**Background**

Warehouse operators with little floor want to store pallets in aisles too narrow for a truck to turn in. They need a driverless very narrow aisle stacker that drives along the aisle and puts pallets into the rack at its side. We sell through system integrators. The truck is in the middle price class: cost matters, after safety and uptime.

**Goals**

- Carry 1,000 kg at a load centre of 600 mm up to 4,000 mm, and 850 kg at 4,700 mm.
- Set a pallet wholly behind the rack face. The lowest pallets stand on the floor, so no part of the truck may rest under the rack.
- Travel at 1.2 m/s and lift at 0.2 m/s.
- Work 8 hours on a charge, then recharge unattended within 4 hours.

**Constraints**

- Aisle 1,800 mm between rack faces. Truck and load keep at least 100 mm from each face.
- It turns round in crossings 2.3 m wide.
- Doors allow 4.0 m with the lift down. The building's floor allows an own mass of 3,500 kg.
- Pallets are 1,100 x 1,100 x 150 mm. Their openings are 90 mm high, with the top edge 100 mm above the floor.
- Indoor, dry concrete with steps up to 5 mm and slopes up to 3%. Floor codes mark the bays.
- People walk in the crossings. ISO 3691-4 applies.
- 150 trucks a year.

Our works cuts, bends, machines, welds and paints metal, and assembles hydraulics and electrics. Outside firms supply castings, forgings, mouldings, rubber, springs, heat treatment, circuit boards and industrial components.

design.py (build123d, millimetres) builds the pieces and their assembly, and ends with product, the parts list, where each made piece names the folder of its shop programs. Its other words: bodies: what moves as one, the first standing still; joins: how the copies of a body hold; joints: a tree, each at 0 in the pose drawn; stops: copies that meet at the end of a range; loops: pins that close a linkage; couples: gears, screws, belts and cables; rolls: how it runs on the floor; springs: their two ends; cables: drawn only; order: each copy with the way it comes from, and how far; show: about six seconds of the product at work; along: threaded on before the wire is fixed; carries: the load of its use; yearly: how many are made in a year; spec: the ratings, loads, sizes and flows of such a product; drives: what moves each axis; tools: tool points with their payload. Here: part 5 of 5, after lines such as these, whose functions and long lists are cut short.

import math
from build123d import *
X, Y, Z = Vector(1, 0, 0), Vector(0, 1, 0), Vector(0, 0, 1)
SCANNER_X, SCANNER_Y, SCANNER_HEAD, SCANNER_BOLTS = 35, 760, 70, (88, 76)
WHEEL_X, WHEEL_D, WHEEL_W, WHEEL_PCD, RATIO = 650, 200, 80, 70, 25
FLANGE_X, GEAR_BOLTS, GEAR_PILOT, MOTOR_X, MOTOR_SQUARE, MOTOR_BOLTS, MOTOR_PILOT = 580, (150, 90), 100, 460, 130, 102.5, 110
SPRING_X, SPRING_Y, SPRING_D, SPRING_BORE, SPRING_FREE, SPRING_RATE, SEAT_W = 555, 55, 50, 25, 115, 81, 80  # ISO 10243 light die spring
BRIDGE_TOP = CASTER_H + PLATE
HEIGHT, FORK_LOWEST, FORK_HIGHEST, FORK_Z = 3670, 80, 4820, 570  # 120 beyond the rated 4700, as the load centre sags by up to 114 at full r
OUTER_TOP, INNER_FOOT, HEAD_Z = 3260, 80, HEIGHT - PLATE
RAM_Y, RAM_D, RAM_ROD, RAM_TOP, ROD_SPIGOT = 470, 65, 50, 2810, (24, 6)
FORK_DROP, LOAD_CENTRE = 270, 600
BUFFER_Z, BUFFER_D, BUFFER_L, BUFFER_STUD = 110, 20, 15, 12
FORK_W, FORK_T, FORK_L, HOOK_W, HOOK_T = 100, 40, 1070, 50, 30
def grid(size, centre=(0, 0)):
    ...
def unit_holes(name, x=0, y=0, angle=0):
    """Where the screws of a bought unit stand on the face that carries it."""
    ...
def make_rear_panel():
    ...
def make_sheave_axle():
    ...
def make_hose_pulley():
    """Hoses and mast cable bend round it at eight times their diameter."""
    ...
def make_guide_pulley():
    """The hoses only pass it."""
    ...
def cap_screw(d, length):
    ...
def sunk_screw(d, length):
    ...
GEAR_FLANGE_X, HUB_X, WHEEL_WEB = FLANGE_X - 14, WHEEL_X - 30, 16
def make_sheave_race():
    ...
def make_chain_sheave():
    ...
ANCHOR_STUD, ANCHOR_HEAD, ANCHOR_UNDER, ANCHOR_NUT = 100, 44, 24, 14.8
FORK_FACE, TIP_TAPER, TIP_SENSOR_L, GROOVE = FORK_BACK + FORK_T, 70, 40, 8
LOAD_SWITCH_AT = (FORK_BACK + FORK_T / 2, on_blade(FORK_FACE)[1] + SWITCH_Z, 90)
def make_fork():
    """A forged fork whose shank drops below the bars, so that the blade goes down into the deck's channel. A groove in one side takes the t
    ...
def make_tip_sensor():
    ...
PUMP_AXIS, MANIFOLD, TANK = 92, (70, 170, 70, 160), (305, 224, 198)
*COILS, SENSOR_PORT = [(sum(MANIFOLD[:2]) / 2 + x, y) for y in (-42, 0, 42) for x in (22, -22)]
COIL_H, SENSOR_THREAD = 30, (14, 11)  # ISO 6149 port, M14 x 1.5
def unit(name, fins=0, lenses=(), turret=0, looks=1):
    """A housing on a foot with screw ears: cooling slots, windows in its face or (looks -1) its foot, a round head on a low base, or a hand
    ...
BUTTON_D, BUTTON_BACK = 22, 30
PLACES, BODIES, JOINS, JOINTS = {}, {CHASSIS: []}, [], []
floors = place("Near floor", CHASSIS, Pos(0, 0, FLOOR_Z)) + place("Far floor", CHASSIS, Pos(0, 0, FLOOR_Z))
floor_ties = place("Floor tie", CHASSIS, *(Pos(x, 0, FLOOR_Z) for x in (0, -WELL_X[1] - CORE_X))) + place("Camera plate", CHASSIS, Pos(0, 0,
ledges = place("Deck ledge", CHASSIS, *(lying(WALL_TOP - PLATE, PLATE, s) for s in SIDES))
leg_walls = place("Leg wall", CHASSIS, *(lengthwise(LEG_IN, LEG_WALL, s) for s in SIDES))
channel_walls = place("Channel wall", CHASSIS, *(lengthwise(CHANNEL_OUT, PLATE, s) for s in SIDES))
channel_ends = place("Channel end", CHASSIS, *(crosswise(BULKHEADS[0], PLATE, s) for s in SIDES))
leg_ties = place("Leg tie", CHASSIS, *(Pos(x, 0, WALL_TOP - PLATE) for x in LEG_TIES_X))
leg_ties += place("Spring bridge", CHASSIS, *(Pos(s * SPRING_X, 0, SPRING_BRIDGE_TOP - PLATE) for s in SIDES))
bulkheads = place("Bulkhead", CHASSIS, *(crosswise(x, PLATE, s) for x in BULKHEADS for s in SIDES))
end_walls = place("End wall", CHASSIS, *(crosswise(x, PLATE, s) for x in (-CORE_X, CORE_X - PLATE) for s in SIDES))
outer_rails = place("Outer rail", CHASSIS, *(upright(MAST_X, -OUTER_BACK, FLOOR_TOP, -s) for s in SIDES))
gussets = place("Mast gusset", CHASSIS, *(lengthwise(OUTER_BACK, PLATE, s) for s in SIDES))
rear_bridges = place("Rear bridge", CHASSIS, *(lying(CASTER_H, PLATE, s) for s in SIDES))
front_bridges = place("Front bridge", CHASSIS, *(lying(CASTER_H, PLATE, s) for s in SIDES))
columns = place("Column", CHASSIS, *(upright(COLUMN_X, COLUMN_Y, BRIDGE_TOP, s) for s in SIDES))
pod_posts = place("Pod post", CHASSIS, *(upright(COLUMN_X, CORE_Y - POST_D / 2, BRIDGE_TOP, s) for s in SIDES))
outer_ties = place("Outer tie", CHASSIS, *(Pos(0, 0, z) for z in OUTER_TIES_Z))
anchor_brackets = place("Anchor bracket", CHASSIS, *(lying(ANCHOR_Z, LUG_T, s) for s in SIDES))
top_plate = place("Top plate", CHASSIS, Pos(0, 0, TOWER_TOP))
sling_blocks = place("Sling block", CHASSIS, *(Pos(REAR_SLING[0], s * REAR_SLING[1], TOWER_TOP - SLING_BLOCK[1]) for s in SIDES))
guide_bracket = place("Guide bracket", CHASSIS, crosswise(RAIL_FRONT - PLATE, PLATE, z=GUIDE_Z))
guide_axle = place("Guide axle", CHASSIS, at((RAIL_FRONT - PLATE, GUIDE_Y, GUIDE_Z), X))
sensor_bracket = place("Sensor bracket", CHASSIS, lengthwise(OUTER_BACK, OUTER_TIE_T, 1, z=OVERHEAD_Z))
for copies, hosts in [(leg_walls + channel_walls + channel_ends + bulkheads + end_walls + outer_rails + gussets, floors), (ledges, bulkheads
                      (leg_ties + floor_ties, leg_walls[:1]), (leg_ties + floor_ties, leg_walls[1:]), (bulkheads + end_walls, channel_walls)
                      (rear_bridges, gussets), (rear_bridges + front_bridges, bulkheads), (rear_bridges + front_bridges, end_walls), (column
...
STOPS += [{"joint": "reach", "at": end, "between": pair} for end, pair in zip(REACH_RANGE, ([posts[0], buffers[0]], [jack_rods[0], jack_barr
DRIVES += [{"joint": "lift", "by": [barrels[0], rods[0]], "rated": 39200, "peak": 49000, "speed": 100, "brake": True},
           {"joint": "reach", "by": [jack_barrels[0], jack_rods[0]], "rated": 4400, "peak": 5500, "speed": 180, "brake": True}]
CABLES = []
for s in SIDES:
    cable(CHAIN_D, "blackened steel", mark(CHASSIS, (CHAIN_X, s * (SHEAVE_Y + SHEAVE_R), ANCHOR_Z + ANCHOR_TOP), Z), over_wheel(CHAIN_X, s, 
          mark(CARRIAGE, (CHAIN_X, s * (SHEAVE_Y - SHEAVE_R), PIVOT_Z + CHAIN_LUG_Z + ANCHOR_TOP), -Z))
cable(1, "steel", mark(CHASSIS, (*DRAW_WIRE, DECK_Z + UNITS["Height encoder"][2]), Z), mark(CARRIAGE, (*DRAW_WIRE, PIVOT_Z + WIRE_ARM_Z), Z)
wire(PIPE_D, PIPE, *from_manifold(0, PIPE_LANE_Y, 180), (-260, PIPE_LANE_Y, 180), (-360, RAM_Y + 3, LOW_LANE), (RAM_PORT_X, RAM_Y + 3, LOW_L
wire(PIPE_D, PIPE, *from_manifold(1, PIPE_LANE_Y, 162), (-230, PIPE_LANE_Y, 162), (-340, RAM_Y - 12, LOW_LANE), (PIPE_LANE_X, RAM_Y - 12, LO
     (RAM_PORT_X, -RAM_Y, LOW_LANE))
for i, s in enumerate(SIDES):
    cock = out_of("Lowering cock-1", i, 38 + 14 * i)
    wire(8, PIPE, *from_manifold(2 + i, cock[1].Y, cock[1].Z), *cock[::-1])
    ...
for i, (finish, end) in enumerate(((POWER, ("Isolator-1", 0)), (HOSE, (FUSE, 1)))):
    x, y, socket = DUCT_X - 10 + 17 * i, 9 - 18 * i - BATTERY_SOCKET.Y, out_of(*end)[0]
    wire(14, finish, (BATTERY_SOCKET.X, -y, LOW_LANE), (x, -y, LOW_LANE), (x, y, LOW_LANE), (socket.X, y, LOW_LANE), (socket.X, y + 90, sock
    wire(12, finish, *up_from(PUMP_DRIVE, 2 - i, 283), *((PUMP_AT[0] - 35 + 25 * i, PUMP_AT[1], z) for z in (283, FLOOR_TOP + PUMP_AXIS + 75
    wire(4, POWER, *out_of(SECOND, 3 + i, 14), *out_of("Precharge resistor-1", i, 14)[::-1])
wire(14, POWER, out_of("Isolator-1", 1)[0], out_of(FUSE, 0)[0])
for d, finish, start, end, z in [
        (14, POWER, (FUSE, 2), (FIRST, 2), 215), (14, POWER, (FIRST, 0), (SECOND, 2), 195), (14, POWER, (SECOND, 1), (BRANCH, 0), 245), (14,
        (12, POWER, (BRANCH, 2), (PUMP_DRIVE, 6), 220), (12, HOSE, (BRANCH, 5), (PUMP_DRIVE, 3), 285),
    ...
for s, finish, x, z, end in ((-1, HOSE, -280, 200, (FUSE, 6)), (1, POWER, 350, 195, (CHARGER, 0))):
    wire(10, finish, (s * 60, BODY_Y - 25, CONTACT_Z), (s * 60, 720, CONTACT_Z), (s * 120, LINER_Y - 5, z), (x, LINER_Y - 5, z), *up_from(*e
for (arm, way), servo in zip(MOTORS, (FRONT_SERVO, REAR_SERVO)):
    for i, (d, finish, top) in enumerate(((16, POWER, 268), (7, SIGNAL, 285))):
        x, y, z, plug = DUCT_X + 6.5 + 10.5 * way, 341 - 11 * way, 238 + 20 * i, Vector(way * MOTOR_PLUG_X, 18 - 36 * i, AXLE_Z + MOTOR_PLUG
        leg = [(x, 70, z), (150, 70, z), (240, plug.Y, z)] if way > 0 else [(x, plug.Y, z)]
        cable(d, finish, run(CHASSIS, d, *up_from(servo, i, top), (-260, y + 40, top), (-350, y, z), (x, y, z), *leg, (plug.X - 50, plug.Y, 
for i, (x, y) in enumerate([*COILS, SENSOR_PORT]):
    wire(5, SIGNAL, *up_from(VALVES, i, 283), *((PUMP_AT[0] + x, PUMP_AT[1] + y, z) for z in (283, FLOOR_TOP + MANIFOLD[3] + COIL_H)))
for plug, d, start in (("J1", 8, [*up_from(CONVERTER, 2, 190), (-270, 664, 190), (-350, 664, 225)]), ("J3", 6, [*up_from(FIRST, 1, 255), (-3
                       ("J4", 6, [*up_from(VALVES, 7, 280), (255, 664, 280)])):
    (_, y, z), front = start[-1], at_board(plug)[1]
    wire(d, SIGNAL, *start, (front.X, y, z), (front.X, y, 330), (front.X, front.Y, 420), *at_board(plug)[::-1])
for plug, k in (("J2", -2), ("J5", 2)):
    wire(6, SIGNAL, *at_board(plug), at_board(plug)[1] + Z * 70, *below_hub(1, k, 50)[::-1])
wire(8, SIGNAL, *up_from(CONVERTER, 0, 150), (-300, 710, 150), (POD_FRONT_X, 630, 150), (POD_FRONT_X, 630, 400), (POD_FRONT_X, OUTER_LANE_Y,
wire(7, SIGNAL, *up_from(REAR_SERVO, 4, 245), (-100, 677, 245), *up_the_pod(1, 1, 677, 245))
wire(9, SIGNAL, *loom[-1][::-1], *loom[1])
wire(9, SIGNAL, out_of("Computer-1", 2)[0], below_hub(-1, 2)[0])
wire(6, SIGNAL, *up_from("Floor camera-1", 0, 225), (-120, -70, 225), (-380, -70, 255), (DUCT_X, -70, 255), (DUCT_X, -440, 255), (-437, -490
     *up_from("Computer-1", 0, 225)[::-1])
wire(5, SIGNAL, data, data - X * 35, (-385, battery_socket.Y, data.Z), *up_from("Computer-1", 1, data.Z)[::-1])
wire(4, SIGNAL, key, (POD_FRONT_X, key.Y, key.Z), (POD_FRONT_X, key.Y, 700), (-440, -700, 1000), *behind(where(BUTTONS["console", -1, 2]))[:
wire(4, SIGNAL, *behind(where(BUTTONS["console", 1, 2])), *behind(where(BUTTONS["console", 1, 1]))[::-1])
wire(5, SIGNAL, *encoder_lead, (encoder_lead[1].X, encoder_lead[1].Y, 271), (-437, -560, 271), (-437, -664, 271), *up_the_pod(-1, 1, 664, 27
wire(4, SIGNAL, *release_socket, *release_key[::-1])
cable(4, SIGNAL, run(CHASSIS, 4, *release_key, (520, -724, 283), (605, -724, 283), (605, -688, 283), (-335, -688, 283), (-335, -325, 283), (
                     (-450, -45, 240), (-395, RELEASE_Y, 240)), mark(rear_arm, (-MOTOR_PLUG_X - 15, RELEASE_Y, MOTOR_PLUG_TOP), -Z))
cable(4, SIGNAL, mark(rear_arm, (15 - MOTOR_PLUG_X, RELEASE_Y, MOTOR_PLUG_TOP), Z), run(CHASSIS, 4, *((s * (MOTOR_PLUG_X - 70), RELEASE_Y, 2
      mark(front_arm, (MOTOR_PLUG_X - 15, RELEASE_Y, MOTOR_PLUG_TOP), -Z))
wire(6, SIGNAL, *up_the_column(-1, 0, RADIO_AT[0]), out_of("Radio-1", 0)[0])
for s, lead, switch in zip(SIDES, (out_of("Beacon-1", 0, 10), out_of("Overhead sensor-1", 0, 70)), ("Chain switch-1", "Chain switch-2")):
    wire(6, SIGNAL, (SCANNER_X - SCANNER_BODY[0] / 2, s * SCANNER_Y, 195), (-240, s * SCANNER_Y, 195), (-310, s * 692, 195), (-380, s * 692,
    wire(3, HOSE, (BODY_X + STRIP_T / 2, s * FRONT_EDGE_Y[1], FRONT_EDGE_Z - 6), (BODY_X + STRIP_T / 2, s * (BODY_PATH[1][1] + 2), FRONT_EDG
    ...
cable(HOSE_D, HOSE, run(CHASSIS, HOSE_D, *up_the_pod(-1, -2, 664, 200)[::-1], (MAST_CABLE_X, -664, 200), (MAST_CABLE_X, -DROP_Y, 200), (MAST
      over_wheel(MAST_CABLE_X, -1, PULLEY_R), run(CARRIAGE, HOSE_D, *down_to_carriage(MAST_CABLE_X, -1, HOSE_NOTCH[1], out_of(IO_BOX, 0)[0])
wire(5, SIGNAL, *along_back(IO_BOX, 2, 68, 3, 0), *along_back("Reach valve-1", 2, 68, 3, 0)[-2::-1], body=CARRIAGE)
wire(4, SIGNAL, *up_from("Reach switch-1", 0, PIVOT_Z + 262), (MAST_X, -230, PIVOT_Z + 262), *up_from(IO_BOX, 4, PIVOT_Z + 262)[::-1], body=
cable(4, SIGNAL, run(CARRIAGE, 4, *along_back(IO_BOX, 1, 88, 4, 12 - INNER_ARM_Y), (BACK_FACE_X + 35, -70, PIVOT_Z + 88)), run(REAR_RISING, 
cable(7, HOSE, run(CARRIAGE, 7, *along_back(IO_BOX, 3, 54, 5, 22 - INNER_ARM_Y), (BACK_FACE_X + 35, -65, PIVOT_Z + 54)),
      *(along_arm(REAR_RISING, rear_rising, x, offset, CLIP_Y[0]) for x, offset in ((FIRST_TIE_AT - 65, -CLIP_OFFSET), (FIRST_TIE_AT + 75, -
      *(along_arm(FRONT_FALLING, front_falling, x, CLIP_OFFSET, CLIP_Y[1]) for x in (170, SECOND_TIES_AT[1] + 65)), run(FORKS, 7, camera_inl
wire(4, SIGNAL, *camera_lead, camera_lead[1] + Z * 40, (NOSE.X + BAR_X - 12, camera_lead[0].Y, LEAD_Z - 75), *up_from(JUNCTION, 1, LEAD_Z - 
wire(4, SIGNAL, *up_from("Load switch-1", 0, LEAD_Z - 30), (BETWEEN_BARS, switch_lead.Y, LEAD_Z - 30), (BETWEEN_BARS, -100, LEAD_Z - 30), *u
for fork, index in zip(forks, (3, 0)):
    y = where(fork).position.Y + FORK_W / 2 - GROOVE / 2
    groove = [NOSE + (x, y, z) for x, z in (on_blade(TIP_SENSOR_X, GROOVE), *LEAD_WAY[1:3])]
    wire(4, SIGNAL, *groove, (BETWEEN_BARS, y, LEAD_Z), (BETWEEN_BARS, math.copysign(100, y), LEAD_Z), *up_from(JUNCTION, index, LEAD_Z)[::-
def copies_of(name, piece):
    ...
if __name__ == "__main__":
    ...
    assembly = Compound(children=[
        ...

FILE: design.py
        *copies_of("Sheave axle", make_sheave_axle()),  # Sheave axle
        *copies_of("Rod screw", sunk_screw(10, 35)),  # Rod screw
        *copies_of("Sheave race", make_sheave_race()),  # Sheave race
        *copies_of("Chain sheave", make_chain_sheave()),  # Chain sheave
        *copies_of("Hose pulley", make_hose_pulley()),  # Hose pulley
        *copies_of("Guide pulley", make_guide_pulley()),  # Guide pulley
        *copies_of("Fork", make_fork()),  # Fork
        *copies_of("Fork screw", cap_screw(10, 60)),  # Fork screw
        *copies_of("Fork camera", unit("Fork camera", lenses=((-32, 18), (0, 12), (32, 18)), looks=-1)),  # Fork camera
        *copies_of("Fork junction", unit("Fork junction")),  # Fork junction
        *copies_of("Tip sensor", make_tip_sensor()),  # Tip sensor
        *copies_of("Load switch", unit("Load switch")),  # Load switch
        *copies_of("Rear panel", make_rear_panel()),  # Rear panel
    ])

S355, S235, DC01 = "structural steel S355", "mild steel S235", "steel DC01"
WHITE, BLACK, GREY = "#ecece6 paint", "black paint", "#3c4042 paint"
CASTER = "twin-wheel swivel caster 125, offset 50, plate 175 x 140, crowned polyurethane, 1800 kg"
REDUCER = "planetary wheel reducer 25:1, 500 N m, with taper roller output bearings and lip seal"
MOTOR = "servo motor 48 V 2 kW 3000 rpm, 6.4 N m, 19 N m peak, with encoder and spring-applied brake, which has a second, diode-coupled 24 V release input"
DIE_SPRING = f"die spring ISO 10243 light, {SPRING_D} x {SPRING_BORE}, free length {SPRING_FREE}, {SPRING_RATE} N/mm"
RAM = "single-acting hydraulic lift cylinder, rod 50, stroke 2370, with burst valve"
JACK = "double-acting hydraulic cylinder 40/25, stroke 202"
MAST_ROLLER, POST_ROLLER = "yoke track roller bearing NUTR 50110, 50 x 110 x 32", "yoke track roller bearing NUTR 35, 35 x 72 x 29"
SHEAVE = "leaf chain sheave 150 with sealed double-row bearing, bore 35"
BUTTON_THREAD = [{"male": True, "d": BUTTON_D, "pitch": 1, "from": [0, 0, 0], "to": [0, 0, -BUTTON_BACK]}]


def made(folder, material, finish):
    return {"folder": folder, "material": material, "finish": finish}


def bought(name, finish, grams, material="steel", **words):
    return {"bought": name, "finish": finish, "material": material, "grams": grams, **words}


def tapped(d, mouth, way, depth):
    return {"male": False, "d": d, "pitch": {5: 0.8, 8: 1.25, 10: 1.5, 14: 1.5}[d], "from": list(mouth), "to": list(Vector(mouth) + way * depth)}


product = {
    "name": "Very narrow aisle fork AMR",
    "yearly": 150,
    "pieces": {
        "Near floor": made("near_floor", S355, WHITE),
        "Far floor": made("far_floor", S355, WHITE),
        "Floor tie": made("floor_tie", S355, BLACK),
        "Camera plate": made("camera_plate", S355, BLACK),
        "Deck ledge": made("deck_ledge", S355, WHITE),
        "Leg wall": made("leg_wall", S355, WHITE),
        "Channel wall": made("channel_wall", S355, WHITE),
        "Channel end": made("channel_end", S355, WHITE),
        "Leg tie": made("leg_tie", S355, WHITE),
        "Spring bridge": made("spring_bridge", S355, WHITE),
        "Bulkhead": made("bulkhead", S355, WHITE),
        "End wall": made("end_wall", S355, BLACK),
        "Outer rail": made("outer_rail", S355, BLACK),
        "Mast gusset": made("mast_gusset", S355, BLACK),
        "Rear bridge": made("rear_bridge", S355, WHITE),
        "Front bridge": made("front_bridge", S355, WHITE),
        "Column": made("column", S355, BLACK),
        "Pod post": made("pod_post", S355, BLACK),
        "Outer tie": made("outer_tie", S235, GREY),
        "Anchor bracket": made("anchor_bracket", S355, BLACK),
        "Top plate": made("top_plate", S355, BLACK),
        "Sling block": made("sling_block", S355, BLACK),
        "Guide bracket": made("guide_bracket", S355, BLACK),
        "Guide axle": made("guide_axle", S355, "steel"),
        "Sensor bracket": made("sensor_bracket", S355, BLACK),
        "Hose clamp": bought("twin hose clamp DIN 3015-3, group 1, for 11 mm hoses", "black plastic", 35, "plastic"),
        "Clamp screw": {"bought": "ISO4762 M6x35"},
        "Caster plate": bought(CASTER, "zinc steel", 2400),
        "Caster fork": bought(CASTER, "zinc steel", 3200),
        "Caster wheel": bought(CASTER, "#3a3a3a rubber", 2100),
        "Caster screw": {"bought": "ISO4762 M12x25"},
        "Swing side": made("swing_side", S355, BLACK),
        "Swing flange": made("swing_flange", S355, BLACK),
        "Spring seat": made("spring_seat", S355, BLACK),
        "Swing bush": made("swing_bush", "phosphor bronze", "bronze"),
        "Spring guide": made("spring_guide", S355, BLACK),
        "Wheel spring": bought(f"{DIE_SPRING}, for the rear wheel", "green paint", 480),
        "Front wheel spring": bought(f"{DIE_SPRING}, for the front wheel", "green paint", 480),
        "Spring plate": made("spring_plate", S355, BLACK),
        "Preload washer": {"bought": "ISO7089 M12"},
        "Preload screw": {"bought": "ISO10642 M12x60"},
        "Reducer case": bought(REDUCER, "dark grey paint", 9500, threads=[tapped(8, (*hole, MOTOR_X), Z, 14) for hole in grid((MOTOR_BOLTS,) * 2)]),
        "Reducer output": bought(REDUCER, "steel", 3600, threads=[tapped(10, spot.position + Z * HUB_X, -Z, 15.5) for spot in PolarLocations(WHEEL_PCD / 2, 6).local_locations]),
        "Reducer input": bought(REDUCER, "steel", 350),
        "Motor case": bought(MOTOR, "black paint", 9500, "aluminium"),
        "Motor rotor": bought(MOTOR, "steel", 3800),
        "Drive wheel": bought("polyurethane drive wheel 200 x 80, 95 Shore A, on a cast hub, 1200 kg", "#3a3a3a rubber", 7800),
        "Reducer screw": {"bought": "ISO4762 M10x30"},
        "Motor screw": {"bought": "ISO4762 M8x25"},
        "Swing pin": made("swing_pin", "alloy steel 42CrMo4", "zinc steel"),
        "Panel screw": {"bought": "ISO7380 M6x12"},
        "Wear plug": made("wear_plug", "acetal (POM)", "white plastic"),
        "Main fuse": bought("fuse holder with minus bar, 250 A 80 V fuse and 15 A and 100 A branch fuses", "black plastic", 250, "plastic"),
        "Isolator": bought("battery isolator 48 V 300 A with lockable handle", "red plastic", 600, "plastic"),
        "Precharge resistor": bought("aluminium-housed resistor 22 ohm 50 W, short-circuit proof", "aluminium", 90, "aluminium"),
        "Branch fuse": bought("fuse holder with minus bar, one 150 A and two 80 A fuses, 80 V", "black plastic", 350, "plastic"),
        "Valve driver": bought("safety I/O module 24 V, CANopen Safety, four switched and two current-controlled 2 A valve outputs, and a two-channel analogue input", "dark grey plastic", 450, "plastic"),
        "Lowering cock": bought("emergency lowering needle valve G1/4, 250 bar", "zinc steel", 1100),
        "Unit screw": {"bought": "ISO4762 M5x10"},
        "Contactor": bought("contactor 48 V 250 A with mirror contact, coil 24 V 10 W", "black plastic", 900, "plastic"),
        "Converter": bought("DC-DC converter 48 V to 24 V 300 W", "aluminium", 800, "aluminium"),
        "Servo drive": bought("servo drive 48 V, 55 A, 150 A peak, CAN, safe torque off and brake output", "black paint", 1400, "aluminium"),
        "Pump controller": bought("pump motor controller 48 V 200 A, CAN, with a contactor output", "aluminium", 2000, "aluminium"),
        "Floor camera": bought("floor code camera 24 V 5 W", "black plastic", 350, "aluminium"),
        "Battery": bought("lithium iron phosphate battery 48 V 200 Ah in a steel case, with management board, protection, thermistors, key input, CAN, 300 A fuse and keyed plug", "dark grey paint", 118000),
        "Power unit": bought("hydraulic power unit 48 V 4.5 kW, 24 L/min, relief 125 bar, 13 L tank, with check valve, 24 V 18 W lift, reach-out and reach-in valves, "
                             "normally closed pressure-compensated proportional lowering valve, 0.5 to 24 L/min, and proportional reach relief", "dark grey paint", 47000,
                             threads=[tapped(SENSOR_THREAD[0], (*SENSOR_PORT, MANIFOLD[3]), -Z, SENSOR_THREAD[1] + 3)]),
        "Lift pressure sensor": bought("two-channel safety pressure transmitter 160 bar, 24 V 1 W, M14 x 1.5", "stainless steel", 70,
                                       threads=[{"male": True, "d": SENSOR_THREAD[0], "pitch": 1.5, "from": [0, 0, 0], "to": [0, 0, -SENSOR_THREAD[1]]}]),
        "Foot screw": {"bought": "ISO4762 M10x25"},
        "Near slot liner": made("near_slot_liner", DC01, BLACK),
        "Safety scanner": bought("safety laser scanner 24 V 4 W, 275 degrees, with range data for mapping", "black plastic", 700, "aluminium", threads=[tapped(5, (*hole, 0), -Z, 10) for hole in grid(SCANNER_BOLTS)]),
        "Cover screw": {"bought": "ISO7380 M5x10"},
        "Far slot liner": made("far_slot_liner", DC01, BLACK),
        "Near skirt": made("near_skirt", S235, WHITE),
        "Corner light": bought("RGB LED signal light bar 24 V 3 W", "#d9a8ff plastic", 120, "plastic"),
        "Safety edge": bought("pressure-sensitive safety edge 52 x 7, self-adhesive, with a lead at each end", "black rubber", 600, "rubber"),
        "Front edge": bought("pressure-sensitive safety edge 24 x 5, self-adhesive, with 8k2 end resistor", "black rubber", 50, "rubber"),
        "Skin screw": {"bought": "ISO10642 M6x16"},
        "Far skirt": made("far_skirt", S235, WHITE),
        "Charge contact": bought("two-pole charging contact block 48 V 100 A", "copper", 700, "copper"),
        "Rear skirt": made("rear_skirt", S235, WHITE),
        "Middle cover": made("middle_cover", S235, WHITE),
        "Near deck tail": made("near_deck_tail", S235, WHITE),
        "Near deck cover": made("near_deck_cover", S235, WHITE),
        "Stop button": bought("emergency stop button 22 mm, two break contacts, 24 V 3 A", "red plastic", 45, "plastic", threads=BUTTON_THREAD),
        "Button nut": bought("panel nut M22x1", "zinc steel", 4, threads=[{"male": False, "d": BUTTON_D, "pitch": 1, "from": [0, 0, 0], "to": [0, 0, 4]}]),
        "Hatch": made("hatch", DC01, WHITE),
        "Short screw": {"bought": "ISO7380 M5x8"},
        "Far deck tail": made("far_deck_tail", S235, WHITE),
        "Far deck cover": made("far_deck_cover", S235, WHITE),
        "Push button": bought("push button 22 mm, 24 V 3 A", "stainless steel", 30, threads=BUTTON_THREAD),
        "Key switch": bought("key switch 22 mm, 24 V 3 A", "stainless steel", 45, threads=BUTTON_THREAD),
        "Release socket": bought("keyed panel socket 22 mm with dust cap, 24 V 5 A", "black plastic", 25, "plastic", threads=BUTTON_THREAD),
        "Release plate": made("release_plate", "acrylic", "black plastic"),
        "Long strip": made("long_strip", "rubber NBR", "black rubber"),
        "Short strip": made("short_strip", "rubber NBR", "black rubber"),
        "Grommet": bought("push-in rubber grommet for a 40 mm hole", "black rubber", 5, "rubber"),
        "Height encoder": bought("two-channel absolute safety draw-wire encoder 5 m, 24 V 2 W, CANopen Safety", "aluminium", 1100, "aluminium"),
        "Encoder cover": made("encoder_cover", DC01, WHITE),
        "Radio": bought("industrial wireless client 24 V 6 W, its antennas under a plastic dome", "black plastic", 150, "plastic"),
        "Computer": bought("fanless navigation computer 24 V 45 W", "black paint", 2000, "aluminium"),
        "Safety controller": bought("safety and motion controller 24 V 15 W", "yellow plastic", 1100, "plastic"),
        "Safety block": bought("remote safety I/O block 24 V 8 W, two-channel inputs, with Ethernet switch and fused 24 V outlets", "yellow plastic", 900, "plastic"),
        "Board carrier": made("board_carrier", "galvanised steel DX51D", "zinc steel"),
        "Standoff": {"bought": "STANDOFF M3x10"},
        "Stop board": made("stop_board", "FR4", "green"),
        "Board screw": {"bought": "ISO4762 M3x8"},
        "Tower liner": made("tower_liner", DC01, WHITE),
        "Chain switch": bought("slack-chain safety switch 24 V 3 A, two channels, its sprung plunger held in by the taut chain", "black plastic", 110, "plastic"),
        "Near pod front": made("near_pod_front", DC01, WHITE),
        "Near pod rear": made("near_pod_rear", DC01, WHITE),
        "Console": made("console", DC01, WHITE),
        "Button plate": made("button_plate", "acrylic", "black plastic"),
        "Near tower front": made("near_tower_front", DC01, WHITE),
        "Cable guide": made("cable_guide", "acetal (POM)", "white plastic"),
        "Guide screw": {"bought": "ISO7380 M5x16"},
        "Near tower rear": made("near_tower_rear", DC01, WHITE),
        "Far pod front": made("far_pod_front", DC01, WHITE),
        "Far pod rear": made("far_pod_rear", DC01, WHITE),
        "Far tower front": made("far_tower_front", DC01, WHITE),
        "Far tower rear": made("far_tower_rear", DC01, WHITE),
        "Beacon": bought("LED beacon with sounder 24 V 4 W", "red plastic", 250, "plastic"),
        "Overhead sensor": bought("overhead obstacle 3D sensor 24 V 10 W, evaluation unit for two camera heads", "black plastic", 1000, "aluminium"),
        "Overhead head": bought("3D camera head 24 V 4 W for the overhead sensor, 105 x 78 degrees", "black plastic", 90, "aluminium"),
        "Lift barrel": bought(RAM, "black paint", 22400, threads=[tapped(10, (0, 0, BRIDGE_TOP), Z, 20)]),
        "Lift rod": bought(RAM, "chrome", 52900, threads=[tapped(10, (0, 0, HEAD_Z + ROD_SPIGOT[1]), -Z, 25)]),
        "Ram screw": {"bought": "ISO4762 M10x35"},
        "Carriage side": made("carriage_side", S355, BLACK),
        "Carriage back": made("carriage_back", S355, BLACK),
        "Carriage rib": made("carriage_rib", S355, BLACK),
        "Chain lug": made("chain_lug", S355, BLACK),
        "Hose lug": made("hose_lug", S355, BLACK),
        "Wire arm": made("wire_arm", S355, BLACK),
        "Reach buffer": bought("rubber buffer 20 x 15, 70 Shore A, with M6 stud", "black rubber", 15, "rubber", threads=[{"male": True, "d": 6, "pitch": 1, "from": [0, 0, 0], "to": [0, 0, -BUFFER_STUD]}]),
        "Reach switch": bought("inductive safety switch 24 V 0.5 W, two channels, range 12", "yellow plastic", 80, "plastic"),
        "Mast stub": made("mast_stub", S355, "steel"),
        "Mast roller race": bought(MAST_ROLLER, "steel", 350),
        "Mast roller": bought(MAST_ROLLER, "steel", 1340),
        "Pad shim": made("pad_shim", DC01, "steel"),
        "Thrust pad": made("thrust_pad", "phosphor bronze", "bronze"),
        "Pad screw": {"bought": "ISO10642 M8x35"},
        "Rear middle arm": made("rear_middle_arm", S355, BLACK),
        "Middle arm": made("middle_arm", S355, BLACK),
        "First tie": made("first_tie", S355, BLACK),
        "Arm bush": bought("maintenance-free flanged metal-polymer bush ISO 3547, 35 x 39 x 26, 250 MPa", "zinc steel", 50),
        "Joint shim": bought("pack of shim rings DIN 988, 35 x 45", "steel", 20),
        "Crossing shim": bought("pack of shim rings DIN 988, 45 x 55", "steel", 25),
        "Cable clip": bought("cushioned P-clip for 8 mm cable", "black plastic", 5),
        "Reach sensor": bought("two-channel arm angle sensor 24 V 0.5 W, CANopen Safety", "black plastic", 80, "aluminium"),
        "Reach valve": bought("double counterbalance valve block with 24 V 18 W shut-off solenoid and a two-channel pressure sensor on each cylinder port", "zinc steel", 2100),
        "Carriage controller": bought("sealed junction box with safety I/O controller 24 V 3 W, two two-channel analogue inputs, CANopen Safety and Ethernet", "dark grey plastic", 300, "plastic"),
        "Pivot pin": made("pivot_pin", "alloy steel 42CrMo4", "zinc steel"),
        "Keeper screw": {"bought": "ISO7380 M6x16"},
        "Pin cap": made("pin_cap", "free-cutting steel 11SMnPb30", "zinc steel"),
        "Cap screw": {"bought": "ISO10642 M10x25"},
        "Reach barrel": bought(JACK, "black paint", 3600),
        "Reach rod": bought(JACK, "chrome", 2500),
        "Eye spacer": made("eye_spacer", S235, "zinc steel"),
        "Cylinder pin": made("cylinder_pin", "alloy steel 42CrMo4", "zinc steel"),
        "Outer arm": made("outer_arm", S355, BLACK),
        "Rear axle": made("rear_axle", "alloy steel 42CrMo4", "steel"),
        "Rear axle tube": made("rear_axle_tube", S355, "#8a8d90 paint"),
        "Rear axle spacer": made("rear_axle_spacer", S355, "zinc steel"),
        "Crossing bush": bought("maintenance-free metal-polymer bush ISO 3547, 45 x 50 x 30, 250 MPa", "zinc steel", 85),
        "Crossing shaft": made("crossing_shaft", "alloy steel 42CrMo4", "steel"),
        "Crossing cap": made("crossing_cap", "free-cutting steel 11SMnPb30", "zinc steel"),
        "Inner arm": made("inner_arm", S355, BLACK),
        "Second tie": made("second_tie", S355, BLACK),
        "Arm guard": made("arm_guard", S235, BLACK),
        "Top shaft": made("top_shaft", "alloy steel 42CrMo4", "steel"),
        "Rung": made("rung", S355, BLACK),
        "Front axle": made("front_axle", "alloy steel 42CrMo4", "steel"),
        "Front axle tube": made("front_axle_tube", S355, BLACK),
        "Front axle spacer": made("front_axle_spacer", S355, "zinc steel"),
        "Post roller race": bought(POST_ROLLER, "steel", 220),
        "Post roller": bought(POST_ROLLER, "steel", 410),
        "Fork post": made("fork_post", S355, BLACK),
        "Lower fork bar": made("lower_fork_bar", S355, BLACK),
        "Upper fork bar": made("upper_fork_bar", S355, BLACK),
        "Head bar": made("head_bar", S355, BLACK),
        "Fork lug": made("fork_lug", S355, BLACK),
        "Chain anchor": bought("leaf chain anchor M16 for BL534", "zinc steel", 360, threads=[{"male": True, "d": 16, "pitch": 2, "from": [0, 0, 0], "to": [0, 0, ANCHOR_STUD]}]),
        "Anchor nut": {"bought": "ISO4032 M16"},
        "Inner rail": made("inner_rail", S355, BLACK),
        "Tie packer": made("tie_packer", S355, BLACK),
        "Inner tie": made("inner_tie", S355, GREY),
        "Mast head": made("mast_head", S355, BLACK),
        "Carriage stop": made("carriage_stop", S355, BLACK),
        "Sheave bracket": made("sheave_bracket", S355, BLACK),
        "Sheave axle": made("sheave_axle", S355, "steel"),
        "Rod screw": {"bought": "ISO10642 M10x35"},
        "Sheave race": bought(SHEAVE, "steel", 420),
        "Chain sheave": bought(SHEAVE, "steel", 4400),
        "Hose pulley": made("hose_pulley", "acetal (POM)", "white plastic"),
        "Guide pulley": made("guide_pulley", "acetal (POM)", "white plastic"),
        "Fork": bought("forged fork 100 x 40 x 1070 with ISO 2328 class 2 hooks, long drop 55 thick, 2 degrees tip-up and a groove along one side", "black paint", 53500,
                       threads=[tapped(5, (x, -FORK_W / 2, z), Y, 10) for x, z in unit_holes("Load switch", *LOAD_SWITCH_AT)]),
        "Fork screw": {"bought": "ISO4762 M10x60"},
        "Fork camera": bought("pallet 3D camera 24 V 8 W", "black plastic", 350, "aluminium"),
        "Fork junction": bought("sealed junction box for three sensors, 24 V 2 A", "dark grey plastic", 70, "plastic"),
        "Tip sensor": bought("fork-tip photoelectric sensor 8 x 8 x 40, 24 V 0.3 W, range 150", "stainless steel", 12),
        "Load switch": bought("flat side-looking load-seated photoelectric switch 24 V 0.3 W", "black plastic", 30, "plastic"),
        "Rear panel": made("rear_panel", DC01, GREY),
    },

    "bodies": BODIES,
    # Every screw on a moving part, wheel, caster or pin goes in with thread locker, which is not listed as a join
    "joins": JOINS,
    "joints": JOINTS,
    "loops": LOOPS,
    "couples": COUPLES,
    "stops": STOPS,
    "springs": SPRINGS,
    "drives": DRIVES,
    # The full 1000 kg is rated up to a fork height of 4000; above that the load chart falls to 850 kg at 4700 and stays there up to 4820, where the sag is made up
    "tools": [{"on": "Fork-1", "at": [NOSE.X + FORK_FACE + LOAD_CENTRE, 0, FORK_Z], "payload_kg": 1000}],
    "carries": [{"on": forks, "newtons": 9810}],
    "rolls": {"along": [0, 1, 0], "wheels": [["front wheel", "Drive wheel-1"], ["rear wheel", "Drive wheel-2"], *CASTER_WHEELS]},
    "cables": CABLES,
    "order": order,
    "show": [
        {"move": {"reach": REACH_RANGE[0]}, "seconds": 0.8},
        {"move": {"roll": 900}, "seconds": 0.8},
        {"move": {"lift": LIFT_RANGE[1]}, "seconds": 1.3},
        {"move": {"reach": REACH_RANGE[1]}, "seconds": 0.8},
        {"move": {"lift": LIFT_RANGE[1] - 100}, "seconds": 0.3},
        {"move": {"reach": REACH_RANGE[0]}, "seconds": 0.7},
        {"move": {"lift": LIFT_RANGE[0], "roll": 0}, "seconds": 1.3},
        {"move": {"reach": REACH_RANGE[1]}, "seconds": 0.7},
        {"move": {"lift": 0, "reach": 0}, "seconds": 0.5},
    ],
    "spec": {"grams": 3100000, "size": [None, 1650, None], "volts": 48, "run_hours": 8},
}
